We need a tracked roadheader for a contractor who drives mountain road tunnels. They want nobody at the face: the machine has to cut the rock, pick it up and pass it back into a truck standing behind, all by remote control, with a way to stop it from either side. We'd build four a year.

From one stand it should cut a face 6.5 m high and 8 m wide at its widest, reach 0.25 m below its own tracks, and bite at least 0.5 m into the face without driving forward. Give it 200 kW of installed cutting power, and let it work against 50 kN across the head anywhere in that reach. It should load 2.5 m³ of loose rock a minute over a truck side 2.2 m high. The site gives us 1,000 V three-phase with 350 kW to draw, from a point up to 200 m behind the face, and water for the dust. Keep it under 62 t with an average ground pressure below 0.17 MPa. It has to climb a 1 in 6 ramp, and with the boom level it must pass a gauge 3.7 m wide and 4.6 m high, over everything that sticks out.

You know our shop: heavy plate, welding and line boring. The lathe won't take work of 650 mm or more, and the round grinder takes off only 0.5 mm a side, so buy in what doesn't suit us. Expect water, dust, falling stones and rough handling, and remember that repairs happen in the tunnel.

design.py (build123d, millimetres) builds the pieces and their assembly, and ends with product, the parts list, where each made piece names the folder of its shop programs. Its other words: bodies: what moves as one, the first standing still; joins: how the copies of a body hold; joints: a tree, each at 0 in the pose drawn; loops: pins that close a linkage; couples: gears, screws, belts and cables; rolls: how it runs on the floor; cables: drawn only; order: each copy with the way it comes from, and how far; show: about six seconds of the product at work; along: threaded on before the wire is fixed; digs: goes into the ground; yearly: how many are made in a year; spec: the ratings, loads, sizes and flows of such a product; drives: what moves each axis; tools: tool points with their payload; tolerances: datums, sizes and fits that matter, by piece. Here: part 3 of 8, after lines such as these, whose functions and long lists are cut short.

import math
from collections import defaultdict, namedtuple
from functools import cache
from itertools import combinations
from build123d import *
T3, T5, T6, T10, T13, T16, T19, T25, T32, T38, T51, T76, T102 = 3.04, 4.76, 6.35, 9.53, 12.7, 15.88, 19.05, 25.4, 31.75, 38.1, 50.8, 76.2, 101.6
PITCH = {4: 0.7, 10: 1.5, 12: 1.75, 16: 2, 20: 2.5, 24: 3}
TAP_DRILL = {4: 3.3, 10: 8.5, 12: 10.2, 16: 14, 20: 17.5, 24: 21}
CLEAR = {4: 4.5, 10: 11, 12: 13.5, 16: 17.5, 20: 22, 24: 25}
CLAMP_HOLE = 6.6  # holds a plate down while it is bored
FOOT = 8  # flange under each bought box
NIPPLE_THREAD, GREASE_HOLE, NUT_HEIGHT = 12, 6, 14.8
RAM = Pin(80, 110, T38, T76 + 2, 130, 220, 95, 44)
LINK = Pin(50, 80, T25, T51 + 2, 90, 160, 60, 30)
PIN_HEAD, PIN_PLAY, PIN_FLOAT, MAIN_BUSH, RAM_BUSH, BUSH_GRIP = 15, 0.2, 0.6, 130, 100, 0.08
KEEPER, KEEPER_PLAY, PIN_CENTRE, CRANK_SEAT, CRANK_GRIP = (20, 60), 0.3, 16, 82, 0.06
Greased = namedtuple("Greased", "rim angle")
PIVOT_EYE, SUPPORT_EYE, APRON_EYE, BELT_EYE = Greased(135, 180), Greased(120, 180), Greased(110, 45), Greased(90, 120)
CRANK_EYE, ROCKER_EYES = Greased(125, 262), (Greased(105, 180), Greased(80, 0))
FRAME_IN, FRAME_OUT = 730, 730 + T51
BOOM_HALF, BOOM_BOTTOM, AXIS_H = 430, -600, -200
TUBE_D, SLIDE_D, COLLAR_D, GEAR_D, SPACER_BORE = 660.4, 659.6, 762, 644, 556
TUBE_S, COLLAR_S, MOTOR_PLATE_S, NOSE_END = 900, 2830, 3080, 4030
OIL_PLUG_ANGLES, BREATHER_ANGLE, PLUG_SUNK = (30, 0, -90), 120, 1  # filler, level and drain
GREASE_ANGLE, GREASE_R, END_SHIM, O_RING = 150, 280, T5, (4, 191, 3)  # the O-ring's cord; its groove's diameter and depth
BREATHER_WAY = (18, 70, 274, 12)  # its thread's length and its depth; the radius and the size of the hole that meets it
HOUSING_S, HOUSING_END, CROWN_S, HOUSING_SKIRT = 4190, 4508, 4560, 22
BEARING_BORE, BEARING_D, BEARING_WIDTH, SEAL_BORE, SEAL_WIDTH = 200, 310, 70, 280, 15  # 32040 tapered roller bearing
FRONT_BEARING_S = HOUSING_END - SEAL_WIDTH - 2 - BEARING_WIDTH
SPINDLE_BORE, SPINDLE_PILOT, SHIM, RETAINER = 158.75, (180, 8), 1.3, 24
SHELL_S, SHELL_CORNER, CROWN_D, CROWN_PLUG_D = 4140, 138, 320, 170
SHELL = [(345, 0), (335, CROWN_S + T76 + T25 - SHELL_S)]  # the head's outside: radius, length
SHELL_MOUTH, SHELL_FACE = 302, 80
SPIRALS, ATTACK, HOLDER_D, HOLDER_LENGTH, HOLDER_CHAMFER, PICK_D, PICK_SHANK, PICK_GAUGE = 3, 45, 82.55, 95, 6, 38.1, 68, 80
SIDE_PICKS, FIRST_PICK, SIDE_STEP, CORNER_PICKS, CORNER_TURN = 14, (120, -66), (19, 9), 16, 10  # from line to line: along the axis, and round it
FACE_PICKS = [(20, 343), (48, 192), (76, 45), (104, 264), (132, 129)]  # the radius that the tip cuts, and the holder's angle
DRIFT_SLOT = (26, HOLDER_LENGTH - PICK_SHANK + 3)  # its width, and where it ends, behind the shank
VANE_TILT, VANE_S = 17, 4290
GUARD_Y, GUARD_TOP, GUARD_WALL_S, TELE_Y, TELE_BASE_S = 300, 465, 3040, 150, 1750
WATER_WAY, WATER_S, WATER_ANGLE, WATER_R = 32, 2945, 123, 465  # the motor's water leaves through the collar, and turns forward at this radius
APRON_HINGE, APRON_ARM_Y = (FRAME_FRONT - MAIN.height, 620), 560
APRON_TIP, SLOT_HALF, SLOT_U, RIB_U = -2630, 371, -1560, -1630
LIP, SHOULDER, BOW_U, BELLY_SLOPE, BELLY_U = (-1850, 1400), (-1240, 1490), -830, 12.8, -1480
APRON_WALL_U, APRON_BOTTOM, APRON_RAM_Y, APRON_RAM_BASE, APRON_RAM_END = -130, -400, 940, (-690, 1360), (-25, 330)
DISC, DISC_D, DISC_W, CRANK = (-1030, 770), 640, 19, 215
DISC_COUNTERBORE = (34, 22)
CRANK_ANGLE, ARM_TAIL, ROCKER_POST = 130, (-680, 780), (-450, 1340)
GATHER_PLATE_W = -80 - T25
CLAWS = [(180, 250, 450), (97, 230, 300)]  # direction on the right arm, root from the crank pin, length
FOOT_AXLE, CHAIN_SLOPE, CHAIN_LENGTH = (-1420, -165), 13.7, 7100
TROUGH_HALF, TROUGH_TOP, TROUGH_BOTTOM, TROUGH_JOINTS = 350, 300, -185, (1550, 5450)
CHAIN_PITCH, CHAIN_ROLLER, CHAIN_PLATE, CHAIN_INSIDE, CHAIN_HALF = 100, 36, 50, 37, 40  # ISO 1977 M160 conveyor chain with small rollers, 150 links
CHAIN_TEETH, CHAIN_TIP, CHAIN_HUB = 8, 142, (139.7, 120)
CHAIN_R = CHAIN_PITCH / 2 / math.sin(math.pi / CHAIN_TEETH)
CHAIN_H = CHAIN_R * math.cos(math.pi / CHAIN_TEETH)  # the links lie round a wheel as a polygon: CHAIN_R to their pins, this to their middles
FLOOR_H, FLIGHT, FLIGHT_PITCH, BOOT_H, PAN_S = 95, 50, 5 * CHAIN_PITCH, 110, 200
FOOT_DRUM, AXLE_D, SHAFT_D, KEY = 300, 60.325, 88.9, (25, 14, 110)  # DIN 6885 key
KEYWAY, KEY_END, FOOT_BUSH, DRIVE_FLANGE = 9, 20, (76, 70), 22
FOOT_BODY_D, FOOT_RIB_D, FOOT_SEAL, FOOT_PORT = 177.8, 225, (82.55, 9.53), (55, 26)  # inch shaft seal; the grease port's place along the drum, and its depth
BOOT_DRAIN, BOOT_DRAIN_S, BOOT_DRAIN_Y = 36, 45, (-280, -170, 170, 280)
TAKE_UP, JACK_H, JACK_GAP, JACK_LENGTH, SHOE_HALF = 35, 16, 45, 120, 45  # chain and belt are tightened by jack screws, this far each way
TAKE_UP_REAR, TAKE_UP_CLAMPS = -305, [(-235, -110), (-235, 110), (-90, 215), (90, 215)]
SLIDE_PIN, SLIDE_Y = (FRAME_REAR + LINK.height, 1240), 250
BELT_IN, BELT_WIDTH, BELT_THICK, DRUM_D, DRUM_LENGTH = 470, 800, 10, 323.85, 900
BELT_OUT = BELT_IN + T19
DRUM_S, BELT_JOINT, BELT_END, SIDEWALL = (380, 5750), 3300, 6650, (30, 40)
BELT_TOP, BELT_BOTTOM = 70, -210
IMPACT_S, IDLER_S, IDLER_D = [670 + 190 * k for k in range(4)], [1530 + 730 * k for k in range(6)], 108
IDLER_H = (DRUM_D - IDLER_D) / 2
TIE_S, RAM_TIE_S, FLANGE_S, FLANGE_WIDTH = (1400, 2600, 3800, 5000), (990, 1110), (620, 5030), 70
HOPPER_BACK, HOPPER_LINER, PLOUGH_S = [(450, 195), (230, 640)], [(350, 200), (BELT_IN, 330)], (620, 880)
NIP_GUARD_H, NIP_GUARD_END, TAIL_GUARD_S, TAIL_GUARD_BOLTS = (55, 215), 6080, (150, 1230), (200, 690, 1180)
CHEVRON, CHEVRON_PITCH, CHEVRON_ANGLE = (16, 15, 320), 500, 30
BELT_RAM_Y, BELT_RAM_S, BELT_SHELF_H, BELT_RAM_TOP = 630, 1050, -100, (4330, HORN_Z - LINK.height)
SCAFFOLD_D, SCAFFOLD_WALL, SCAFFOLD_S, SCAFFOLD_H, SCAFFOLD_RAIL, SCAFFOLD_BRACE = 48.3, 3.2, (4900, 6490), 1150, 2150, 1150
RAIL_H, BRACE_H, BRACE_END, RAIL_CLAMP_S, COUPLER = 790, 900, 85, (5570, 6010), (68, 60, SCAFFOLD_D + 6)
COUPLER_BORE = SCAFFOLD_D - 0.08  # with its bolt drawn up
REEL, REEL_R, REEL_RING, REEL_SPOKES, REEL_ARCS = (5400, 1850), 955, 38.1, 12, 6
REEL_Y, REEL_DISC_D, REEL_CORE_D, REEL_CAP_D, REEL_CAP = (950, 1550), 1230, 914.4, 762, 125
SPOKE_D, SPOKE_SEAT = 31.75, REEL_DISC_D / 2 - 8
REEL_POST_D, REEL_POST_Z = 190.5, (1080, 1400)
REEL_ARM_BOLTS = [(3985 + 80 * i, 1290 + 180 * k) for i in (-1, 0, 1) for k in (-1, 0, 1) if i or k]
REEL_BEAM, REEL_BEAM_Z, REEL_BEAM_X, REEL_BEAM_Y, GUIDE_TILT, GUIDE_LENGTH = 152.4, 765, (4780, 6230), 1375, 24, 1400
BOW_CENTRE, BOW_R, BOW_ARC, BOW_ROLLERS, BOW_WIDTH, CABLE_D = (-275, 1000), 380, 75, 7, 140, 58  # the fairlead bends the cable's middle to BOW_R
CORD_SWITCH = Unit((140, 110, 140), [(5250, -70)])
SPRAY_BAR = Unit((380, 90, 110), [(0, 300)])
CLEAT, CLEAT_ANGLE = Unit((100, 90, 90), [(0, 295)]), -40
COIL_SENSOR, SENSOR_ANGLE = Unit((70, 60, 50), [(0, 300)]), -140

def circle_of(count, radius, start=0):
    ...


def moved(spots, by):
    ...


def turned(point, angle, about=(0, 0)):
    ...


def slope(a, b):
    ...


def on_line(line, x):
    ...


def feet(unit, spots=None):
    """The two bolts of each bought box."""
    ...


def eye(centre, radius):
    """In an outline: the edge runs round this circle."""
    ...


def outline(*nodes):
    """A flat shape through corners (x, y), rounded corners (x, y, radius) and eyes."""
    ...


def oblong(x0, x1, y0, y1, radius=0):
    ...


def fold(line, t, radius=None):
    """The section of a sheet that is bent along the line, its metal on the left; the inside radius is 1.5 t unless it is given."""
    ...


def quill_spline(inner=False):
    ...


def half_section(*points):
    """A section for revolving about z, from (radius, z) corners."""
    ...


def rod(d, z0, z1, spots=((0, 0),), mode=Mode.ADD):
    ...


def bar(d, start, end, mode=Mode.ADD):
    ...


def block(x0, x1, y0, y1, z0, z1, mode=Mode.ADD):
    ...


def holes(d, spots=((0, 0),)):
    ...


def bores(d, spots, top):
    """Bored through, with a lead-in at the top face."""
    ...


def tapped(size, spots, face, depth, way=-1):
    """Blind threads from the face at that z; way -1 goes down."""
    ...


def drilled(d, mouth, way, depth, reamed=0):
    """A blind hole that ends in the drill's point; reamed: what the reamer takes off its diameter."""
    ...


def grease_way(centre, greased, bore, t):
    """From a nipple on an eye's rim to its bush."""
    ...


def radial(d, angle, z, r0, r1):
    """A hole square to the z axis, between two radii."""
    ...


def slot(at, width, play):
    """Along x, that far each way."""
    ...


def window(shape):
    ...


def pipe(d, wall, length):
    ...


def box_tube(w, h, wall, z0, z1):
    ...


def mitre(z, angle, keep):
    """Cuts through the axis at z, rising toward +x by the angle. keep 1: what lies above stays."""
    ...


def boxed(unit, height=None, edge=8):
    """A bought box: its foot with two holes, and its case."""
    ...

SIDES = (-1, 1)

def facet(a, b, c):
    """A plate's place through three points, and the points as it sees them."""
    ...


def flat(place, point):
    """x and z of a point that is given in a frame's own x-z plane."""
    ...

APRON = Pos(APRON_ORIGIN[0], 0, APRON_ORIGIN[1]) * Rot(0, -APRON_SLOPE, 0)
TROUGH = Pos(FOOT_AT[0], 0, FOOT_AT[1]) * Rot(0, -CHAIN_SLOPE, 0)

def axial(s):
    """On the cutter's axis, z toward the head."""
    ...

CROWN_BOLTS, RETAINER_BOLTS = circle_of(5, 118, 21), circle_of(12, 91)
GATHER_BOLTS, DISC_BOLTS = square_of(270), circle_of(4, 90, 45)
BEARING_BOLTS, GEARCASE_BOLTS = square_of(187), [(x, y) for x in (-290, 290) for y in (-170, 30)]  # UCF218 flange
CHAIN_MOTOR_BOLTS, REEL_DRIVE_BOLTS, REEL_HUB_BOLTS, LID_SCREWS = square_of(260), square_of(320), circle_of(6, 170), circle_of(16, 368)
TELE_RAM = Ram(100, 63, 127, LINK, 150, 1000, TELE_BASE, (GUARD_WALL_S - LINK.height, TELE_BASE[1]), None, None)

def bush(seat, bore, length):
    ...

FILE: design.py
@cache
def make_nose_plate():  # the breather's way opens above the oil at any lift
    thread, depth, radius, d = BREATHER_WAY
    with BuildPart() as p:
        pipe(TUBE_D, (TUBE_D - BEARING_D - 6) / 2, T51)
        radial(24, BREATHER_ANGLE, T51 / 2, TUBE_D / 2 - thread, TUBE_D)
        drilled(22.5, (*turned((TUBE_D / 2, 0), BREATHER_ANGLE), T51 / 2), (*turned((-1, 0), BREATHER_ANGLE), 0), depth)
        rod(d, 0, T51 / 2, circle_of(1, radius, BREATHER_ANGLE), Mode.SUBTRACT)
        radial(10, GREASE_ANGLE, T51 / 2, TUBE_D / 2 - NIPPLE_THREAD, TUBE_D)  # from a nipple on the rim to the spindle bearings' grease line
        drilled(TAP_DRILL[10], (*turned((TUBE_D / 2, 0), GREASE_ANGLE), T51 / 2), (*turned((-1, 0), GREASE_ANGLE), 0), TUBE_D / 2 - GREASE_R + 8)
        rod(10, T51 - NIPPLE_THREAD, T51, circle_of(1, GREASE_R, GREASE_ANGLE), Mode.SUBTRACT)
        drilled(TAP_DRILL[10], (*turned((GREASE_R, 0), GREASE_ANGLE), T51), (0, 0, -1), T51 / 2 - 1.5)
    return p.part


@cache
def make_neck():
    with BuildPart() as p:
        pipe(355.6, T19, HOUSING_S - HOUSING_SKIRT - NOSE_END - T51)
    return p.part


HOUSING_PORT, HOUSING_PORT_S = Greased(173, 0), (HOUSING_S + BEARING_WIDTH + FRONT_BEARING_S) / 2


@cache
def make_spindle_housing():  # sealed at both ends and packed with grease
    length, seat, front, rim = HOUSING_END - HOUSING_S, BEARING_D / 2, FRONT_BEARING_S - HOUSING_S, HOUSING_PORT.rim
    with BuildPart() as p:
        revolve(half_section((seat + 1, -HOUSING_SKIRT), (rim - 2, -HOUSING_SKIRT), (rim, 2 - HOUSING_SKIRT), (rim, length - 2), (rim - 2, length), (seat + 1, length), (seat, length - 1), (seat, front),
                             (139.7, front), (139.7, BEARING_WIDTH), (seat, BEARING_WIDTH), (seat, 1 - HOUSING_SKIRT)))
        grease_way((0, 0), HOUSING_PORT, 270, front + BEARING_WIDTH)
    return p.part


@cache
def make_spindle():  # z = 0 is the flange's face, toward the head
    seat, shoulder, length = BEARING_BORE / 2 + 0.015, CROWN_S - FRONT_BEARING_S - BEARING_WIDTH, CROWN_S - HOUSING_S - SHIM
    bore, pilot, height = SPINDLE_BORE / 2, SPINDLE_PILOT[0] / 2 - 0.03, SPINDLE_PILOT[1]
    with BuildPart() as p:
        revolve(half_section((bore, -height), (pilot - 1, -height), (pilot, 1 - height), (pilot, 0), (148, 0), (150, 2), (150, 50), (SEAL_BORE / 2, 50), (SEAL_BORE / 2, shoulder - 2), (115, shoulder - 2), (115, shoulder),
                             (seat, shoulder), (seat, length - 1.5), (seat - 1.5, length), (bore, length)))
        tapped(24, [(x, -y) for x, y in CROWN_BOLTS], 0, 38, 1)
        tapped(10, RETAINER_BOLTS, length, 26)
    return p.part


@cache
def make_bearing_cone():
    with BuildPart() as p:
        pipe(255, (255 - BEARING_BORE) / 2, BEARING_WIDTH)
    return p.part


@cache
def make_bearing_cup():
    with BuildPart() as p:
        pipe(BEARING_D + 0.03, 27.4, BEARING_WIDTH)
    return p.part


@cache
def make_spindle_seal():
    with BuildPart() as p:
        rod(BEARING_D + 0.04, 0, SEAL_WIDTH)
        holes(SEAL_BORE + 0.04)
    return p.part


@cache
def make_bearing_shim():  # ground to suit the pair, for 0.05 to 0.1 of end play
    with BuildPart() as p:
        rod(BEARING_BORE - 1, 0, SHIM)
        holes(SPINDLE_BORE + 2)
        holes(CLEAR[10], RETAINER_BOLTS)
    return p.part


@cache
def make_retainer():  # the inner seal runs on its rim
    rim = SEAL_BORE / 2
    with BuildPart() as p:
        revolve(half_section((77, 0), (rim - 2, 0), (rim, 2), (rim, RETAINER - 3), (120, RETAINER - 3), (120, RETAINER), (77, RETAINER)))
        holes(CLEAR[10], RETAINER_BOLTS)
    return p.part

@cache
def make_head_shell():
    length = SHELL[1][1]
    with BuildPart() as p:
        revolve(half_section(SHELL[0], (*SHELL[1], SHELL_CORNER), (CROWN_D / 2, length), (CROWN_D / 2, length - SHELL_FACE), (272, length - SHELL_FACE, 90), (SHELL_MOUTH, 0)))
    return p.part


@cache
def make_head_rim():
    with BuildPart() as p:
        pipe(850, 100, T51)
    return p.part


@cache
def make_head_crown():
    with BuildPart() as p:
        rod(CROWN_D - 0.2, 0, T76)
        window(quill_spline(inner=True))
        rod(SPINDLE_PILOT[0], 0, SPINDLE_PILOT[1] + 1, mode=Mode.SUBTRACT)
        rod(O_RING[1], 0, O_RING[2], mode=Mode.SUBTRACT)
        holes(CLEAR[24], CROWN_BOLTS)
    return p.part


@cache
def make_crown_cap():
    with BuildPart() as p:
        rod(CROWN_D - 0.2, 0, T25)
        holes(37, CROWN_BOLTS)  # the screws' heads lie in it, out of the rock's way
        holes(CROWN_PLUG_D + 12)  # clear of the plug's weld
    return p.part


@cache
def make_crown_plug():  # welded oil-tight over the crown's spline
    with BuildPart() as p:
        rod(CROWN_PLUG_D, 0, T25)
    return p.part


@cache
def make_crown_o_ring():  # round the spindle's pilot, squeezed by a quarter
    with BuildPart() as p:
        Torus((SPINDLE_PILOT[0] + O_RING[0]) / 2, O_RING[0] / 2)
    return p.part


def shell_radius(z):
    return on_line([(b, a) for a, b in SHELL], z)[1]


VANE = Pos(0, 0, VANE_S - SHELL_S) * Rot(VANE_TILT, 0, 0)


@cache
def make_vane():
    def root(angle):
        """Where the tilted plate comes down on the shell."""
        r = 360
        for _ in range(4):
            corners = [(VANE * Pos(*turned((r, 0), angle), z)).position for z in (0, T38)]
            r += max(shell_radius(c.Z) - math.hypot(c.X, c.Y) for c in corners) + 0.3
        return turned((r, 0), angle)

    with BuildPart() as p:
        with BuildSketch():
            with BuildLine():
                ThreePointArc(root(-40), root(-20), root(0))
                ThreePointArc(root(0), root(20), root(40))
                rim = ThreePointArc(*(turned((420, 0), a) for a in (37, 0, -37)))
                Line(root(40), rim @ 0)
                Line(rim @ 1, root(-40))
            make_face()
        extrude(amount=T38, dir=(0, 0, 1))
    return p.part


@cache
def make_wear_bar():
    with BuildPart() as p:
        block(-9.525, 9.525, -15.875, 15.875, 0, 110)
    return p.part


@cache
def make_pick_holder():  # bored through, with a slot in its back for the drift that drives a worn pick out
    width, end = DRIFT_SLOT
    with BuildPart() as p:
        rod(HOLDER_D, -HOLDER_D, HOLDER_LENGTH)
        chamfer(edges().sort_by(Axis.Z)[-1], HOLDER_CHAMFER)
        mitre(0, -ATTACK, 1)
        holes(PICK_D)
        extrude(Plane.YZ.offset(10) * outline(eye((0, end - width / 2), width / 2), (-width / 2, -HOLDER_D), (width / 2, -HOLDER_D)), HOLDER_D, mode=Mode.SUBTRACT)
    return p.part


@cache
def make_pick():  # 38 mm shank in its spring sleeve, 65 mm collar
    with BuildPart() as p:
        revolve(half_section((0, -PICK_SHANK), (17, -PICK_SHANK), (PICK_D / 2 + 0.02, 3 - PICK_SHANK), (PICK_D / 2 + 0.02, 0), (32.5, 0), (32.5, 14), (27, 26), (17, 60), (10, 71), (0, PICK_GAUGE)))
    return p.part


PICK_REACH = (HOLDER_LENGTH + PICK_GAUGE) * math.sin(math.radians(ATTACK))  # of a tip: ahead of its seat, and above it


SHELL_TAPER = slope(*(corner[::-1] for corner in SHELL))
CORNER_CENTRE = (shell_radius(SHELL[1][1] - SHELL_CORNER) - SHELL_CORNER / math.cos(math.radians(SHELL_TAPER)), SHELL[1][1] - SHELL_CORNER)


def above_shell(point):
    r, z = math.hypot(point.X, point.Y), point.Z
    return r - shell_radius(z) if z < CORNER_CENTRE[1] else math.hypot(max(0, r - CORNER_CENTRE[0]), z - CORNER_CENTRE[1]) - SHELL_CORNER


def holder_place(r, z, tilt, angle):
    """On a seat that is tilted that far from the side toward the face. It leans into the cut, points along its tip's path, and comes down on the rim of its bore."""
    normal = Vector(math.cos(math.radians(tilt)), 0, math.sin(math.radians(tilt)))
    skew = math.degrees(math.asin(PICK_REACH * normal.Z / r))
    place = Location(Plane((r, 0, z), x_dir=(0, -1, 0), z_dir=normal)) * Rot(0, 0, skew) * Rot(0, -ATTACK, 0)
    gap = min(above_shell((place * Pos(x, y, -x)).position) for x, y in circle_of(72, PICK_D / 2) if x < DRIFT_SLOT[0] / 2)
    return axial(SHELL_S) * Rot(0, 0, angle) * Pos(normal * (0.03 - gap)) * place


def holder_places():
    """Every pick cuts a line of its own. The three spirals take the lines in turn, up the side and over the corner; five more cut the face to its middle."""
    lines = [(shell_radius(z), z, -SHELL_TAPER, FIRST_PICK[1] + k * SIDE_STEP[1]) for k in range(SIDE_PICKS) for z in [FIRST_PICK[0] + k * SIDE_STEP[0]]]
    for k in range(CORNER_PICKS):
        tilt = (90 + SHELL_TAPER) * k / (CORNER_PICKS - 1) - SHELL_TAPER
        seat = turned((CORNER_CENTRE[0] + SHELL_CORNER, CORNER_CENTRE[1]), tilt, CORNER_CENTRE)
        lines.append((*seat, tilt, FIRST_PICK[1] + SIDE_PICKS * SIDE_STEP[1] + k * CORNER_TURN))
    spirals = [holder_place(r, z, tilt, angle + 360 * (k % SPIRALS) / SPIRALS) for k, (r, z, tilt, angle) in enumerate(lines)]
    return spirals, [holder_place(math.hypot(r, PICK_REACH), SHELL[1][1], 90, angle) for r, angle in FACE_PICKS]


def wear_bar_places():
    lean = slope((SHELL[0][1], SHELL[0][0]), (SHELL[1][1], SHELL[1][0]))
    return [axial(SHELL_S) * Rot(0, 0, 360 * spiral / SPIRALS + angle) * Pos(shell_radius(z) + 9.6, 0, z) * Rot(0, lean, 0)
            for spiral in range(SPIRALS) for angle, z in ((-7, 15), (7, 38), (21, 61), (35, 84))]


GUARD_FOOT = AXIS_H + math.sqrt((COLLAR_D / 2) ** 2 - GUARD_Y ** 2) + 0.1
JACKET_HOSE_WAY = turned((WATER_R, AXIS_H), WATER_ANGLE, (0, AXIS_H))
GUARD_LINE = [(1960, GUARD_TOP), (GUARD_WALL_S + T38, GUARD_TOP)]


@cache
def make_guard_cheek():
    with BuildPart() as p:
        extrude(outline((COLLAR_S + 10, GUARD_FOOT), (MOTOR_PLATE_S - 5, GUARD_FOOT), (3130, 140), (3210, 140), (3285, 275), (3140, 340, 40), GUARD_LINE[1], GUARD_LINE[0], (1900, 320), (2250, 285),
                        (2510, 267), (2510, 160, 10), (2620, 160, 10), (2620, 260), (COLLAR_S + 10, 245, 30)), T25)
        holes(100, [TELE_RAM.tip])  # the pin goes in here
    return p.part


@cache
def make_guard_roof():
    with BuildPart() as p:
        extrude(oblong(GUARD_LINE[0][0], GUARD_LINE[1][0], -GUARD_Y - T25, GUARD_Y + T25), T13)
        window(oblong(TELE_RAM.tip[0] - 70, TELE_RAM.tip[0] + 70, -110, 110, 30))  # to reach the pins' caps
    return p.part


@cache
def make_guard_wall():
    with BuildPart() as p:
        extrude(oblong(-GUARD_Y, GUARD_Y, GUARD_FOOT + 40, GUARD_TOP), T38)
        holes(COLLAR_D + 0.1, [(0, AXIS_H)])
        holes(12, feet(SPRAY_BAR))
        holes(46, [JACKET_HOSE_WAY])
    return p.part


@cache
def make_guard_block():
    with BuildPart() as p:
        extrude(oblong(COLLAR_S + 30, 3100, 5, 230, 8), T76)
    return p.part


@cache
def make_spray_bar():
    with BuildPart() as p:
        boxed(SPRAY_BAR)
        rod(22, SPRAY_BAR.size[2], SPRAY_BAR.size[2] + 25, [(x, 0) for x in range(-150, 151, 60)])
    return p.part


# ================================================================ Apron

BOW_END = on_line([LIP, SHOULDER], BOW_U)
WALL_OUT, SKIRT_IN = SLOT_HALF + T25, BOW_END[1] - T25


def belly_w(u):
    return -T25 - (u - APRON_TIP) * math.tan(math.radians(BELLY_SLOPE))


def lip_facet(side):
    tip, lip, shoulder = (APRON_TIP, 0, -T25), (LIP[0], side * LIP[1], belly_w(LIP[0])), (SHOULDER[0], side * SHOULDER[1], -T25)
    return facet(tip, shoulder, lip)


@cache
def make_apron_deck():
    with BuildPart() as p:
        extrude(outline((APRON_TIP, 0), (SLOT_U, 0), (SLOT_U, SLOT_HALF), (0, SLOT_HALF), (0, BOW_END[1]), BOW_END, SHOULDER), T25)
        holes(DISC_D + 10, [DISC])
    return p.part


@cache
def make_apron_lip():
    with BuildPart() as p:
        extrude(outline(*lip_facet(1)[1]), T19)
    return p.part


@cache
def make_apron_belly():
    stretch = lambda u: (u - APRON_TIP) / math.cos(math.radians(BELLY_SLOPE))
    with BuildPart() as p:
        extrude(outline((0, 0), (stretch(RIB_U), 0), (stretch(RIB_U), SLOT_HALF), (stretch(BELLY_U), SLOT_HALF), (stretch(BELLY_U), on_line([LIP, SHOULDER], BELLY_U)[1]), (stretch(LIP[0]), LIP[1])), T19)
    return p.part


@cache
def make_apron_bow():
    run = lambda u: math.dist(LIP, on_line([LIP, SHOULDER], u))
    with BuildPart() as p:
        extrude(outline((run(LIP[0] + 20), belly_w(LIP[0]) + 5.6), (run(LIP[0] + 20), belly_w(LIP[0] + 20) + 0.2), (run(-1080), belly_w(-1080) + 0.2), (run(BOW_U) - 0.2, -380), (run(BOW_U) - 0.2, -T25), (run(SHOULDER[0]), -T25)), T25)
    return p.part


@cache
def make_apron_skirt():
    with BuildPart() as p:
        extrude(outline((BOW_U + 3.6, -T25), (BOW_U + 3.6, -300), (-180, -265, 20), (-200, -395), (APRON_WALL_U + T38, -412), (-20, -T25)), T25)
        holes(95, [(-570, -135)])
    return p.part


@cache
def make_apron_wall():
    with BuildPart() as p:
        extrude(oblong(WALL_OUT, SKIRT_IN, APRON_BOTTOM, -T25), T38)
        holes(130, [(760, -200)])  # hose way
    return p.part


@cache
def make_apron_rib():
    with BuildPart() as p:
        extrude(oblong(-1000, 1000, belly_w(RIB_U - T25) + 0.1, -T25), T25)
    return p.part


@cache
def make_slot_wall():
    with BuildPart() as p:
        extrude(outline((RIB_U, -T25), (RIB_U, belly_w(RIB_U) + 0.1), (-1080, belly_w(-1080) + 0.1), (APRON_WALL_U + T38, APRON_BOTTOM), (APRON_WALL_U + T38, -T25)), T25)
        bores(AXLE_D + 0.175, [FOOT_AXLE], T25)
        holes(CLAMP_HOLE, [(-1560, -100), (-1250, -250), (-300, -200)])
    return p.part


def on_apron(point):
    return flat(APRON.inverse(), point)


@cache
def make_apron_arm():
    with BuildPart() as p:
        extrude(outline(eye(on_apron(APRON_HINGE), APRON_EYE.rim), (APRON_WALL_U + T38, -T25 - 10), (APRON_WALL_U + T38, -390)), T102)
        bores(MAIN_BUSH, [on_apron(APRON_HINGE)], T102)
        grease_way(on_apron(APRON_HINGE), APRON_EYE, MAIN_BUSH, T102)
        holes(CLAMP_HOLE, [(0, -200), (440, -200), (440, -340)])
    return p.part


@cache
def make_apron_ear():  # it reaches round the deck's edge, and down the wall
    wall = APRON_WALL_U + T38
    with BuildPart() as p:
        extrude(outline(eye(APRON_RAM_END, RAM.nose), (-230, 0), (0, 0), (0, -T25), (wall, -T25), (wall, APRON_BOTTOM), (wall + 40, APRON_BOTTOM), (90, -60, 100)), T38)
        bores(RAM.d, [APRON_RAM_END], T38)
        holes(CLAMP_HOLE, [(-110, 80), (30, 170), (-30, -200)])
    return p.part


@cache
def make_apron_sill():  # takes the ears' thrust from the foot of the wall to the arm
    with BuildPart() as p:
        extrude(oblong(APRON_WALL_U - 130, APRON_WALL_U, WALL_OUT, SKIRT_IN), T76)
    return p.part


@cache
def make_outer_back():
    with BuildPart() as p:
        extrude(outline((APRON_RAM_Y + 165, 0), (1500, 0), (1500, 350, 60), (APRON_RAM_Y + 165, 420)), T25)
    return p.part


@cache
def make_inner_back():
    with BuildPart() as p:
        extrude(outline((SLOT_HALF + 10, 0), (APRON_RAM_Y - 110, 0), (APRON_RAM_Y - 110, 430), (SLOT_HALF + 10, 520, 40)), T25)
    return p.part


@cache
def make_gather_well():
    with BuildPart() as p:
        pipe(711.2, T25, -T25 - GATHER_PLATE_W - T25)
    return p.part


@cache
def make_gather_plate():
    with BuildPart() as p:
        pipe(730, 228, T25)
        holes(20, GATHER_BOLTS)
        holes(70, circle_of(4, 280))  # let fines fall through
    return p.part


DISC_SEAT = DISC_W - T76 - GATHER_PLATE_W


@cache
def make_gather_motor():
    with BuildPart() as p:
        extrude(oblong(-165, 165, -165, 165, 30), -30)
        holes(CLEAR[20], GATHER_BOLTS)
        rod(300, -215, -30)
        rod(270, 0, 15)
        rod(120.2, -150.5, 15, mode=Mode.SUBTRACT)
    return p.part


@cache
def make_gather_flange():
    with BuildPart() as p:
        rod(120, -150, 15.5)
        rod(250, 15.5, DISC_SEAT)
        rod(20, 15.5, DISC_SEAT, DISC_BOLTS, Mode.SUBTRACT)
    return p.part


@cache
def make_crank_disc():
    with BuildPart() as p:
        rod(DISC_D, 0, T76)
        bores(CRANK_SEAT, [(CRANK, 0)], T76)
        with Locations(*[(x, y, T76) for x, y in DISC_BOLTS]):
            CounterBoreHole(CLEAR[20] / 2, DISC_COUNTERBORE[0] / 2, DISC_COUNTERBORE[1])
        holes(CLAMP_HOLE, circle_of(4, 220, 45))
    return p.part


CRANK_PIN = turned((DISC[0] + CRANK, DISC[1]), CRANK_ANGLE, DISC)
ARM_W = DISC_W + 1


def claw_root(claw, out=0):
    return turned((CRANK_PIN[0] + claw[1] + out, CRANK_PIN[1]), claw[0], CRANK_PIN)


@cache
def make_gathering_arm():
    def root(claw):
        return [turned((CRANK_PIN[0] + claw[1], CRANK_PIN[1] + y), claw[0], CRANK_PIN) for y in (-55, 55)]

    with BuildPart() as p:
        extrude(outline(eye(ARM_TAIL, 85), (CRANK_PIN[0] + 230, CRANK_PIN[1] + 50, 120), *root(CLAWS[1]), *root(CLAWS[0]), eye(CRANK_PIN, CRANK_EYE.rim), (CRANK_PIN[0] + 260, CRANK_PIN[1] - 140)), T76)
        bores(RAM_BUSH, [CRANK_PIN], T76)
        grease_way(CRANK_PIN, CRANK_EYE, RAM_BUSH, T76)
        bores(CRANK_SEAT, [ARM_TAIL], T76)
        holes(CLAMP_HOLE, [moved([CRANK_PIN], by)[0] for by in ((-130, 0), (200, -40), (370, -110))])
    return p.part


def claw_blade(length):
    extrude(outline((0, 0), (length, 0), (length - 25, 70), (60, 140, 30), (0, 125)), T76)


@cache
def make_long_claw():
    with BuildPart() as p:
        claw_blade(CLAWS[0][2])
    return p.part


@cache
def make_short_claw():
    with BuildPart() as p:
        claw_blade(CLAWS[1][2])
    return p.part


ROCKER_LENGTH = math.dist(ROCKER_POST, ARM_TAIL)


@cache
def make_rocker():
    ends = [(0, 0), (ROCKER_LENGTH, 0)]
    with BuildPart() as p:
        extrude(outline(*(eye(end, greased.rim) for end, greased in zip(ends, ROCKER_EYES))), T76)
        bores(RAM_BUSH, ends, T76)
        for end, greased in zip(ends, ROCKER_EYES):
            grease_way(end, greased, RAM_BUSH, T76)
        holes(CLAMP_HOLE, [(130, 0), (ROCKER_LENGTH - 120, 0)])
    return p.part


@cache
def make_rocker_post():
    step, r = ARM_W + T76 + 0.5, (RAM.d - PIN_PLAY) / 2
    top = step + T76 + 1
    with BuildPart() as p:
        revolve(half_section((0, 0), (95, 0), (95, step - 3), (92, step), (r, step), (r, top - 3), (r - 3, top), (0, top)))
        tapped(20, [(0, 0)], top, 36)
    return p.part


def on_deck(side, point, w, angle=0):
    """A place on the apron, given for the right half."""
    return APRON * Pos(point[0], side * point[1], w) * Rot(0, 0, side * angle)


# ================================================================ Chain conveyor

TROUGH_OUT = TROUGH_HALF + T19
FLOOR_S = (80, CHAIN_LENGTH - 170)
SHAFT_WAY = SHAFT_D / 2 + 7


def shaft_slot(s, bottom):
    return outline(eye((s, 0), SHAFT_WAY), (s - SHAFT_WAY, bottom - 10), (s + SHAFT_WAY, bottom - 10))


@cache
def make_trough_foot():
    with BuildPart() as p:
        extrude(outline((TROUGH_BOTTOM, TROUGH_BOTTOM, 150), (TROUGH_JOINTS[0], TROUGH_BOTTOM), (TROUGH_JOINTS[0], TROUGH_TOP), (1300, TROUGH_TOP), (800, 150), (0, 125), (TROUGH_BOTTOM, BOOT_H)), T19)
        bores(AXLE_D + 0.175, [(0, 0)], T19)
        holes(CLAMP_HOLE, [(220, -80), (220, 40), (1100, 0)])
    return p.part


@cache
def make_trough_side():
    with BuildPart() as p:
        extrude(oblong(*TROUGH_JOINTS, TROUGH_BOTTOM, TROUGH_TOP), T19)
    return p.part


@cache
def make_trough_head():
    with BuildPart() as p:
        extrude(outline((TROUGH_JOINTS[1], TROUGH_BOTTOM), (CHAIN_LENGTH + 200, TROUGH_BOTTOM, 30), (CHAIN_LENGTH + 200, TROUGH_TOP, 80), (TROUGH_JOINTS[1], TROUGH_TOP)), T19)
        window(outline(eye((CHAIN_LENGTH - TAKE_UP, 0), SHAFT_WAY), (CHAIN_LENGTH + 210, -SHAFT_WAY), (CHAIN_LENGTH + 210, SHAFT_WAY)))
        holes(16, moved(TAKE_UP_CLAMPS, (CHAIN_LENGTH, 0)))
    return p.part


@cache
def make_take_up_plate():  # carries the head shaft's bearing or its motor
    with BuildPart() as p:
        extrude(oblong(TAKE_UP_REAR, 170, TROUGH_BOTTOM, 260, 20), T19)
        holes(2 * SHAFT_WAY)
        holes(20, BEARING_BOLTS)
        holes(16, CHAIN_MOTOR_BOLTS)
        for spot in TAKE_UP_CLAMPS:
            slot(spot, 23, TAKE_UP)
    return p.part


@cache
def make_clamp_washer():
    with BuildPart() as p:
        rod(50, 0, T5)
        holes(CLEAR[16])
    return p.part


@cache
def make_jack_block():
    with BuildPart() as p:
        extrude(oblong(0, 46, -35, 35), T25)
        holes(16, [(JACK_H, 0)])
    return p.part


@cache
def make_trough_floor():
    with BuildPart() as p:
        extrude(oblong(0, (FLOOR_S[1] - FLOOR_S[0]) / 2, -TROUGH_HALF, TROUGH_HALF), T16)
    return p.part


@cache
def make_trough_pan():
    with BuildPart() as p:
        extrude(oblong(0, CHAIN_LENGTH / 2 - PAN_S, -TROUGH_HALF, TROUGH_HALF), T13)
    return p.part


BOOT_R = -TROUGH_BOTTOM - T13
TROUGH_BOOT = [(PAN_S, -BOOT_R), (-BOOT_R, -BOOT_R), (-BOOT_R, BOOT_H)], T13, 2 * TROUGH_HALF


@cache
def make_trough_boot():  # closes the foot, 16 mm clear of the links' ends, and drains beside its bend; the deck's edge overhangs it
    line, t, length = TROUGH_BOOT
    with BuildPart() as p:
        extrude(fold(line, t, BOOT_R), length)
        for y in BOOT_DRAIN_Y:
            bar(BOOT_DRAIN, (BOOT_DRAIN_S, -BOOT_R, TROUGH_HALF + y), (BOOT_DRAIN_S, TROUGH_BOTTOM, TROUGH_HALF + y), Mode.SUBTRACT)
    return p.part


@cache
def make_trough_lug():
    s, h = flat(TROUGH.inverse(), SLIDE_PIN)
    with BuildPart() as p:
        extrude(outline(eye((s - 24, h), 62), eye((s + 24, h), 62), (s + 260, TROUGH_BOTTOM), (s + 20, TROUGH_BOTTOM)), T38)
        window(outline(eye((s - 24, h), LINK.d / 2 + 0.3), eye((s + 24, h), LINK.d / 2 + 0.3)))
    return p.part


def chain_pins(radius):
    """The corners of the chain's polygon, round the head shaft and round the foot axle."""
    corners, half = circle_of(CHAIN_TEETH, radius, 180 / CHAIN_TEETH - 90), CHAIN_TEETH // 2
    return moved(corners[:half], (CHAIN_LENGTH, 0)) + corners[half:]


@cache
def make_scraper_chain():  # its links are drawn as one band, without the rollers that the sprocket's teeth take
    with BuildPart() as p:
        extrude(outline(*(eye(pin, CHAIN_PLATE / 2) for pin in chain_pins(CHAIN_R))), CHAIN_HALF, both=True)
        extrude(outline(*chain_pins(CHAIN_R * (1 - CHAIN_PLATE / 2 / CHAIN_H))), CHAIN_HALF, both=True, mode=Mode.SUBTRACT)
        extrude(outline(eye((0, 0), CHAIN_R - CHAIN_ROLLER / 2), eye((CHAIN_LENGTH, 0), CHAIN_TIP + 0.3)), CHAIN_INSIDE / 2, both=True, mode=Mode.SUBTRACT)
        with Locations(*[(s, way * CHAIN_H, side * (TROUGH_HALF + CHAIN_HALF - 20) / 2) for s in range(300, CHAIN_LENGTH - 100, FLIGHT_PITCH) for way in SIDES for side in SIDES]):
            Box(FLIGHT, FLIGHT + 1, TROUGH_HALF - CHAIN_HALF)
    return p.part


@cache
def make_foot_drum():  # only the chain's rollers bear on it, on the rib; plates and flights pass 7 mm over the body
    (seal_d, seal), (z, depth), r = FOOT_SEAL, FOOT_PORT, FOOT_BODY_D / 2
    with BuildPart() as p:
        rod(FOOT_BODY_D, -FOOT_DRUM / 2, FOOT_DRUM / 2)
        rod(FOOT_RIB_D, -T32 / 2, T32 / 2)
        holes(FOOT_BUSH[0])
        for way in SIDES:
            rod(seal_d, *sorted((way * FOOT_DRUM / 2, way * (FOOT_DRUM / 2 - seal))), mode=Mode.SUBTRACT)
        radial(24, 0, z, r - 14, r)  # the nipple lies under a plug, and is reached from the trough
        drilled(22.5, (r, 0, z), (-1, 0, 0), depth)
        radial(10, 0, z, r - depth - 16, r)
        radial(TAP_DRILL[10], 0, z, 0, r)
    return p.part


@cache
def make_foot_seal():
    with BuildPart() as p:
        rod(FOOT_SEAL[0] + 0.1, 0, FOOT_SEAL[1])
        holes(AXLE_D)
    return p.part


@cache
def make_foot_bush():  # grease goes in between the two, and out under the seals' lips
    with BuildPart() as p:
        bush(FOOT_BUSH[0], AXLE_D + 0.175, FOOT_BUSH[1])
    return p.part


@cache
def make_axle_sleeve():  # fills the trough beside the drum, so that the flights sweep the whole boot
    with BuildPart() as p:
        pipe(FOOT_BODY_D, T13, TROUGH_HALF - FOOT_DRUM / 2 - 0.5)
    return p.part


@cache
def make_foot_axle():
    half = WALL_OUT + 0.3
    with BuildPart() as p:
        rod(AXLE_D, -half, half)
        for way in SIDES:
            tapped(20, [(0, 0)], way * half, 36, -way)
    return p.part


@cache
def make_chain_sprocket():
    seat = CHAIN_ROLLER / 2 + 0.5
    gap = outline(eye((CHAIN_R, 0), seat), (CHAIN_TIP + 10, -2 * seat), (CHAIN_TIP + 10, 2 * seat))
    with BuildPart() as p:
        rod(2 * CHAIN_TIP, 0, T32)
        with BuildSketch() as gaps:
            with PolarLocations(0, CHAIN_TEETH):
                add(gap)
        window(gaps.sketch)
        holes(CHAIN_HUB[0] + 0.1)
    return p.part


KEY_TOP, HUB_KEYWAY, SET_SCREW_Z = SHAFT_D / 2 - KEYWAY + KEY[1], KEY[0] + 0.02, (-38, 38)


@cache
def make_sprocket_hub():
    d, length = CHAIN_HUB
    with BuildPart() as p:
        rod(d, -length / 2, length / 2)
        holes(SHAFT_D + 0.08)
        window(oblong(0, KEY_TOP + 0.4, -HUB_KEYWAY / 2, HUB_KEYWAY / 2))
        for z in SET_SCREW_Z:
            radial(12, 0, z, 0, d)
    return p.part


@cache
def make_set_screw():
    with BuildPart() as p:
        rod(12, -20, 0)
        extrude(outline(*circle_of(6, 6 / math.sqrt(3))), -8, mode=Mode.SUBTRACT)
    return p.part


def end_key(end):
    return end - KEY_END - KEY[2] / 2


def keyed_shaft(start, end, *middles):
    """Its keyways lie toward +x: one at the top end, and those at the middles."""
    rod(SHAFT_D, start, end)
    for middle in (end_key(end), *middles):
        extrude(Plane.YZ.offset(SHAFT_D / 2 - KEYWAY) * outline(*(eye((0, middle + way * (KEY[2] - KEY[0]) / 2), KEY[0] / 2) for way in SIDES)), 20, mode=Mode.SUBTRACT)


CHAIN_SHAFT, DRIVE_SHAFT = (-TROUGH_OUT - T19 - 100, TROUGH_OUT + T19 + 170), (-BELT_OUT - 100, BELT_OUT + 170)


@cache
def make_chain_shaft():
    with BuildPart() as p:
        keyed_shaft(*CHAIN_SHAFT, 0)
    return p.part


@cache
def make_key():
    with BuildPart() as p:
        extrude(Plane.YZ * outline(*(eye((0, way * (KEY[2] - KEY[0]) / 2), KEY[0] / 2 - 0.01) for way in SIDES)), KEY[1])
    return p.part


@cache
def make_hollow_shaft():  # the turning part of the conveyors' drives, shrunk on its shaft
    with BuildPart() as p:
        pipe(130, (130 - SHAFT_D + 0.04) / 2, 180)
        block(0, KEY_TOP + 0.3, -KEY[0] / 2, KEY[0] / 2, 0, 180, Mode.SUBTRACT)
    return p.part


@cache
def make_chain_motor():
    with BuildPart() as p:
        extrude(oblong(-160, 160, -160, 160, 30), DRIVE_FLANGE)
        holes(CLEAR[16], CHAIN_MOTOR_BOLTS)
        rod(300, DRIVE_FLANGE, 250)
        rod(130.2, 0, 182, mode=Mode.SUBTRACT)
    return p.part


@cache
def make_flange_bearing():
    with BuildPart() as p:
        extrude(oblong(-117.5, 117.5, -117.5, 117.5, 20), DRIVE_FLANGE)
        holes(CLEAR[20], BEARING_BOLTS)
        rod(200, DRIVE_FLANGE, 68)
        holes(130.2)
    return p.part


@cache
def make_bearing_insert():
    with BuildPart() as p:
        pipe(130, (130 - SHAFT_D + 0.03) / 2, 96)
    return p.part


# ================================================================ Belt conveyor

BELT_RAM_AT = (BELT_RAM_S, BELT_SHELF_H + T38 + LINK.height)
LEG_WIDTH = 90


@cache
def make_belt_beam():
    with BuildPart() as p:
        extrude(outline((130, BELT_BOTTOM), (BELT_JOINT, BELT_BOTTOM), (BELT_JOINT, BELT_TOP), (560, BELT_TOP), (500, 130), (130, 130)), T19)
        slot((DRUM_S[0], 0), CLEAR[24], TAKE_UP)
        for s in TAIL_GUARD_BOLTS:
            for d, depth in ((12, 20), (TAP_DRILL[12], 20 + 3 * PITCH[12])):
                bar(d, (s, BELT_BOTTOM, T19 / 2), (s, BELT_BOTTOM + depth, T19 / 2), Mode.SUBTRACT)
    return p.part


@cache
def make_take_up_shoe():
    with BuildPart() as p:
        extrude(oblong(-SHOE_HALF, SHOE_HALF, -40, 40, 8), T25)
        holes(CLEAR[24])
    return p.part


@cache
def make_belt_head():
    with BuildPart() as p:
        extrude(outline((BELT_JOINT, BELT_BOTTOM), (5050, BELT_BOTTOM), (5300, -315), (BELT_END - 100, -315), (BELT_END - 100, 130), (5400, 130), (5340, BELT_TOP), (BELT_JOINT, BELT_TOP)), T19)
        window(shaft_slot(DRUM_S[1], -315))
        holes(20, moved(BEARING_BOLTS, (DRUM_S[1], 0)))
        holes(16, moved(GEARCASE_BOLTS, (DRUM_S[1], 0)))
        holes(12, feet(CORD_SWITCH))
    return p.part


def skirt_on_legs(top, legs, low):
    """A skirt board above the belt; its legs carry the rollers."""
    under = [node for s in legs for node in ((s - LEG_WIDTH / 2, low(s)), (s - LEG_WIDTH / 2, BELT_TOP), (s + LEG_WIDTH / 2, BELT_TOP), (s + LEG_WIDTH / 2, low(s)))]
    extrude(outline((top[0][0], low(top[0][0])), *under, (top[-1][0], low(top[-1][0])), *top[::-1]), T13)
    holes(CLEAR[12], [(s, IDLER_H) for s in legs])


@cache
def make_hopper_skirt():
    with BuildPart() as p:
        skirt_on_legs([HOPPER_BACK[1], (560, 600), (BELT_JOINT, 600)], IMPACT_S + IDLER_S[:3], lambda s: 200)
    return p.part


@cache
def make_hopper_back():  # its tongue reaches down between the belt's sidewalls
    length, tongue = math.dist(*HOPPER_BACK), BELT_WIDTH / 2 - SIDEWALL[0] - 8
    with BuildPart() as p:
        extrude(outline((0, -tongue), (0, tongue), (35, tongue), (35, BELT_IN), (length, BELT_IN), (length, -BELT_IN), (35, -BELT_IN), (35, -tongue)), T10)
    return p.part


@cache
def make_hopper_liner():  # leads the rock in over the belt's sidewall
    front = [on_line([corner[::-1] for corner in HOPPER_BACK], h)[1] + 0.1 for _, h in HOPPER_LINER]
    with BuildPart() as p:
        extrude(outline((front[0], 0), (BELT_JOINT, 0), (BELT_JOINT, math.dist(*HOPPER_LINER)), (front[1], math.dist(*HOPPER_LINER))), T6)
    return p.part


PLOUGH_ANGLE = slope((0, 0), (2 * BELT_IN, PLOUGH_S[1] - PLOUGH_S[0]))


@cache
def make_plough():  # turns spill off the return strand, ahead of the tail drum
    half = BELT_IN / math.cos(math.radians(PLOUGH_ANGLE))
    with BuildPart() as p:
        block(-T13 / 2, T13 / 2, -T76 / 2, T76 / 2, -half - T13, half + T13)
        for way in SIDES:
            mitre(way * half, PLOUGH_ANGLE, -way)
    return p.part


@cache
def make_tail_skirt():
    with BuildPart() as p:
        skirt_on_legs([(BELT_JOINT, 600), (4140, 570), (4770, 520), (6080, 350)], IDLER_S[3:], lambda s: on_line([(BELT_JOINT, 470), (6080, 270)], s)[1])
        extrude(oblong(4630, 5070, BELT_TOP, 380), T13)
        for spot in [(s, h) for s in (4760, 4940) for h in (170, 260)]:
            slot(spot, 36, 40)
    return p.part

@cache
def make_nip_guard():  # inside the skirt's legs, it shuts off the rear rollers and the drive drum; the rollers lift out of its slots
    (low, top), rise, half = NIP_GUARD_H, IDLER_S[-1] + 80, 17
    slots = [node for s in IDLER_S[:2:-1] for node in ((s + half, top), (s + half, IDLER_H - 20, 12), (s - half, IDLER_H - 20, 12), (s - half, top))]
    with BuildPart() as p:
        extrude(outline((BELT_JOINT, low), (NIP_GUARD_END, low), (NIP_GUARD_END, 285), (rise, 345), (rise, top), *slots, (BELT_JOINT, top)), T3)
    return p.part


@cache
def make_tail_guard():  # closes the gap between beam and belt under the tail drum's nip
    with BuildPart() as p:
        extrude(oblong(*TAIL_GUARD_S, BELT_WIDTH / 2 + 10, BELT_OUT + 6), T6)
        holes(CLEAR[12], [(s, BELT_IN + T19 / 2) for s in TAIL_GUARD_BOLTS])
    return p.part


@cache
def make_belt_flange():
    with BuildPart() as p:
        extrude(oblong(0, (FLANGE_S[1] - FLANGE_S[0]) / 2, 0, FLANGE_WIDTH), T13)
    return p.part


@cache
def make_belt_rib():
    with BuildPart() as p:
        extrude(oblong(BELT_OUT, BELT_OUT + FLANGE_WIDTH, BELT_BOTTOM + T13, BELT_TOP - T13), T13)
    return p.part


@cache
def make_belt_tie():
    with BuildPart() as p:
        box_tube(101.6, 101.6, 6.35, -BELT_IN, BELT_IN)
    return p.part


@cache
def make_belt_eye():
    with BuildPart() as p:
        extrude(outline(eye((0, 0), BELT_EYE.rim), (220, BELT_BOTTOM + 30), (220, 110)), T76)
        bores(RAM_BUSH, [(0, 0)], T76)
        grease_way((0, 0), BELT_EYE, RAM_BUSH, T76)
        holes(CLAMP_HOLE, [(150, -80), (150, 50)])
    return p.part


@cache
def make_belt_shelf():
    with BuildPart() as p:
        extrude(oblong(BELT_RAM_S - 110, BELT_RAM_S + 110, BELT_OUT, BELT_RAM_Y + 75), T38)
    return p.part


@cache
def make_shelf_gusset():  # in line with a tie
    low, out = BELT_BOTTOM + T13, BELT_RAM_Y + 75
    with BuildPart() as p:
        extrude(outline((BELT_OUT, low), (BELT_OUT + FLANGE_WIDTH, low), (out, BELT_SHELF_H - 20), (out, BELT_SHELF_H), (BELT_OUT, BELT_SHELF_H)), T25)
    return p.part


@cache
def make_deflector():
    with BuildPart() as p:
        extrude(oblong(-BELT_OUT - 90, BELT_OUT + 90, -315, 150, 20), T19)
    return p.part


@cache
def make_drum_shell():
    with BuildPart() as p:
        pipe(DRUM_D, 9.525, DRUM_LENGTH)
    return p.part


@cache
def make_drum_end():
    with BuildPart() as p:
        rod(DRUM_D - 2 * 9.525 - 0.1, 0, T19)
        holes(SHAFT_D + 0.1)
        holes(25, [(100, 0)])  # vent
    return p.part


@cache
def make_drive_shaft():
    with BuildPart() as p:
        keyed_shaft(*DRIVE_SHAFT)
    return p.part


@cache
def make_tail_axle():
    with BuildPart() as p:
        rod(70, -BELT_IN, BELT_IN)
        for way in SIDES:
            tapped(24, [(0, 0)], way * BELT_IN, 45, -way)
    return p.part


@cache
def make_tail_drum():
    with BuildPart() as p:
        rod(DRUM_D, -DRUM_LENGTH / 2, DRUM_LENGTH / 2)
        holes(70.2)
    return p.part


@cache
def make_belt():  # its corrugated sidewalls are drawn plain
    loop = lambda r: outline(eye((DRUM_S[0], 0), r), eye((DRUM_S[1], 0), r))
    with BuildPart() as p:
        extrude(loop(DRUM_D / 2 + 0.1 + BELT_THICK), BELT_WIDTH / 2, both=True)
        for way in SIDES:
            extrude(Pos(0, 0, way * (BELT_WIDTH - SIDEWALL[0]) / 2) * loop(DRUM_D / 2 + BELT_THICK + SIDEWALL[1]), SIDEWALL[0] / 2, both=True)
        width, height, length = CHEVRON
        with Locations(*[Pos(s, way * (DRUM_D / 2 + BELT_THICK + height / 2), 0) * Rot(0, way * side * CHEVRON_ANGLE, 0) * Pos(0, 0, side * (length / 2 + 25))
                         for s in range(DRUM_S[0] + 250, DRUM_S[1], CHEVRON_PITCH) for way in SIDES for side in SIDES]):
            Box(width, height, length)
        extrude(loop(DRUM_D / 2 + 0.1), BELT_WIDTH / 2, both=True, mode=Mode.SUBTRACT)
    return p.part


@cache
def make_belt_roller():
    with BuildPart() as p:
        rod(IDLER_D, 20 - BELT_IN, BELT_IN - 20)
        rod(30, -BELT_IN, BELT_IN)
        for way in SIDES:
            tapped(12, [(0, 0)], way * BELT_IN, 24, -way)
    return p.part


@cache
def make_belt_gear_motor():  # its motor hangs under the gear case, in a round cowl
    down = Vector(*turned((1, 0), -65), 0)
    with BuildPart() as p:
        extrude(oblong(-330, 330, -290, 90, 20), DRIVE_FLANGE)
        holes(CLEAR[16], GEARCASE_BOLTS)
        extrude(Pos(0, 0, DRIVE_FLANGE) * oblong(-250, 250, -290, 100, 20), 225 - DRIVE_FLANGE)
        extrude(Pos(0, 0, 90) * oblong(250, 700, -290, 60, 20), 135)
        rod(130.2, 0, 182, mode=Mode.SUBTRACT)
        bar(240, Vector(40, 0, 265) + down * 150, Vector(40, 0, 265) + down * 400)
        bar(470, Vector(40, 0, 265) + down * 260, Vector(40, 0, 265) + down * 1020)
        block(330, 470, -120, -20, 225, 290)  # terminal box
        rod(44, 225, 245, [(-200, 45), (-90, 45), (200, 45), (620, 10)])  # plugs and breather
    return p.part


def scaffold_pipe(length):
    pipe(SCAFFOLD_D, SCAFFOLD_WALL, length)


@cache
def make_tube_plug():
    with BuildPart() as p:
        rod(SCAFFOLD_D, 0, 4)
        rod(SCAFFOLD_D - 2 * SCAFFOLD_WALL + 0.8, -15, 0)
    return p.part


@cache
def make_coupler(angle):  # round a tube along z and one that crosses it at that angle
    d, length, apart = COUPLER
    other = Vector(math.sin(math.radians(angle)), 0, math.cos(math.radians(angle)))
    with BuildPart() as p:
        for size, reach, mode in ((d, length / 2, Mode.ADD), (COUPLER_BORE, length, Mode.SUBTRACT)):
            bar(size, (0, 0, -reach), (0, 0, reach), mode)
            bar(size, Vector(0, apart, 0) - other * reach, Vector(0, apart, 0) + other * reach, mode)
    return p.part


@cache
def make_rail_clamp():
    with BuildPart() as p:
        extrude(oblong(-45, 45, -36, 36, 15), COUPLER[1])
        block(-70, -40, -12, 12, 15, 45)
        holes(COUPLER_BORE)
    return p.part


@cache
def make_scaffold_post():
    with BuildPart() as p:
        scaffold_pipe(SCAFFOLD_H - BELT_TOP)
    return p.part


@cache
def make_scaffold_rail():
    with BuildPart() as p:
        scaffold_pipe(SCAFFOLD_RAIL)
    return p.part


@cache
def make_scaffold_brace():
    with BuildPart() as p:
        scaffold_pipe(SCAFFOLD_BRACE)
    return p.part


# ================================================================ Cable reel

REEL_ARM_OUT = FRAME_OUT + T76
REEL_GAP = REEL_Y[1] - REEL_Y[0] - T19
REEL_SEAT = REEL_Y[0] - T19 / 2 - REEL_ARM_OUT


@cache
def make_reel_arm():
    with BuildPart() as p:
        extrude(outline((3860, 1060), (4500, 1060, 150), (REEL_BEAM_X[0] - 20, REEL_BEAM_Z - 110), (5050, REEL_BEAM_Z - 110), eye(REEL, 300), (4700, 1360, 250), (4300, 1360), (4300, 1690), (3860, 1600)), T76)
        holes(CLEAR[24], REEL_ARM_BOLTS)
        holes(330, [REEL])
        holes(20, moved(REEL_DRIVE_BOLTS, REEL))
    return p.part


@cache
def make_reel_arm_post():
    with BuildPart() as p:
        pipe(REEL_POST_D, T25, REEL_POST_Z[1] - REEL_POST_Z[0])
    return p.part


@cache
def make_post_cap():  # its hole vents the post; it covers the riser's upper pins too
    with BuildPart() as p:
        rod(REEL_POST_D - 12, 0, T6)
        holes(CLEAR[PIN_CENTRE])
    return p.part


@cache
def make_reel_arm_hood():
    with BuildPart() as p:
        extrude(oblong(0, 640, -1340, -REEL_ARM_OUT, 20), T38)
    return p.part


@cache
def make_reel_outrigger():
    with BuildPart() as p:
        box_tube(REEL_BEAM, REEL_BEAM, 6.35, 0, REEL_BEAM_Y - REEL_BEAM / 2 - REEL_ARM_OUT)
    return p.part


GUIDE_MITRE = (90 - GUIDE_TILT) / 2


@cache
def make_reel_beam():
    length = REEL_BEAM_X[1] - REEL_BEAM_X[0]
    with BuildPart() as p:
        box_tube(REEL_BEAM, REEL_BEAM, 6.35, 0, length + 100)
        mitre(length, GUIDE_MITRE, -1)
    return p.part


@cache
def make_supply_plug():  # on the trailing cable's free end, stowed behind the guide post
    with BuildPart() as p:
        block(-45, 45, -130, 130, 0, 20)
        bar(120, (0, -170, 75), (0, 110, 75))
        bar(80, (0, 110, 75), (0, 180, 75))
    return p.part


@cache
def make_guide_post():
    with BuildPart() as p:
        box_tube(REEL_BEAM, REEL_BEAM, 6.35, -100, GUIDE_LENGTH)
        mitre(0, -GUIDE_MITRE, 1)
    return p.part


@cache
def make_guide_cap():
    with BuildPart() as p:
        extrude(oblong(-REEL_BEAM / 2 - 6, REEL_BEAM / 2 + 6, -REEL_BEAM / 2, REEL_BEAM / 2, 15), T13)
    return p.part


@cache
def make_fairlead():  # a bow of rollers between two cheeks, behind the post; one more roller closes its mouth
    at = lambda r, angle: turned((r, 0), angle)
    track, mouth = BOW_R - CABLE_D / 2 - 25, at(BOW_R + CABLE_D / 2 + 35, BOW_ARC)
    cheek = outline(at(track - 40, -8), at(BOW_R + 20, -8), (*at(BOW_R + 55, 20), 300), (*at(BOW_R + 65, 48), 300), eye(mouth, 38), eye(at(track, BOW_ARC), 38), (*at(track - 90, 35), 150))
    with BuildPart() as p:
        for z in (0, BOW_WIDTH - T10):
            extrude(Pos(0, 0, z) * cheek, T10)
        rod(50, T10, BOW_WIDTH - T10, [mouth, *(at(track, BOW_ARC * k / (BOW_ROLLERS - 1)) for k in range(BOW_ROLLERS))])
    return p.part


@cache
def make_reel_drive():  # z = 0 is the arm's outer face
    with BuildPart() as p:
        extrude(oblong(-190, 190, -190, 190, 30), 25)
        holes(CLEAR[20], REEL_DRIVE_BOLTS)
        rod(320, -T76 - 40, 0)
        rod(200, 25, REEL_SEAT + 30)
        holes(100)  # the cable runs through
    return p.part


@cache
def make_reel_hub():
    with BuildPart() as p:
        rod(400, 40, REEL_SEAT)
        rod(260, 25.5, 40)
        holes(200.2)
        holes(20, REEL_HUB_BOLTS)
    return p.part


@cache
def make_slip_ring_stem():
    with BuildPart() as p:
        rod(100.04, -30, 0)
        rod(160, 0, 300)
        holes(80)
    return p.part


SLIP_RING_BOLTS = circle_of(2, 250, 90)


@cache
def make_slip_ring_case():  # z = 0 is the inner disc's face
    with BuildPart() as p:
        block(-40, 40, -275, 275, 0, FOOT)
        holes(CLEAR[12], SLIP_RING_BOLTS)
        rod(280, 0, 340)
        rod(202, 0, 30.3 - T19, mode=Mode.SUBTRACT)
        rod(160.2, 0, 330.5 - T19, mode=Mode.SUBTRACT)
    return p.part


def reel_disc(bore):
    """With a notch for each spoke."""
    pipe(REEL_DISC_D, (REEL_DISC_D - bore) / 2, T19)
    for k in range(REEL_SPOKES):
        window(Rot(0, 0, 360 * k / REEL_SPOKES) * oblong(SPOKE_SEAT, REEL_DISC_D, -SPOKE_D / 2 - 0.1, SPOKE_D / 2 + 0.1))


@cache
def make_inner_reel_disc():
    with BuildPart() as p:
        reel_disc(202)
        holes(CLEAR[20], REEL_HUB_BOLTS)
        holes(12, SLIP_RING_BOLTS + [turned(spot, angle) for unit, angle in ((CLEAT, CLEAT_ANGLE), (COIL_SENSOR, SENSOR_ANGLE)) for spot in feet(unit)])
    return p.part
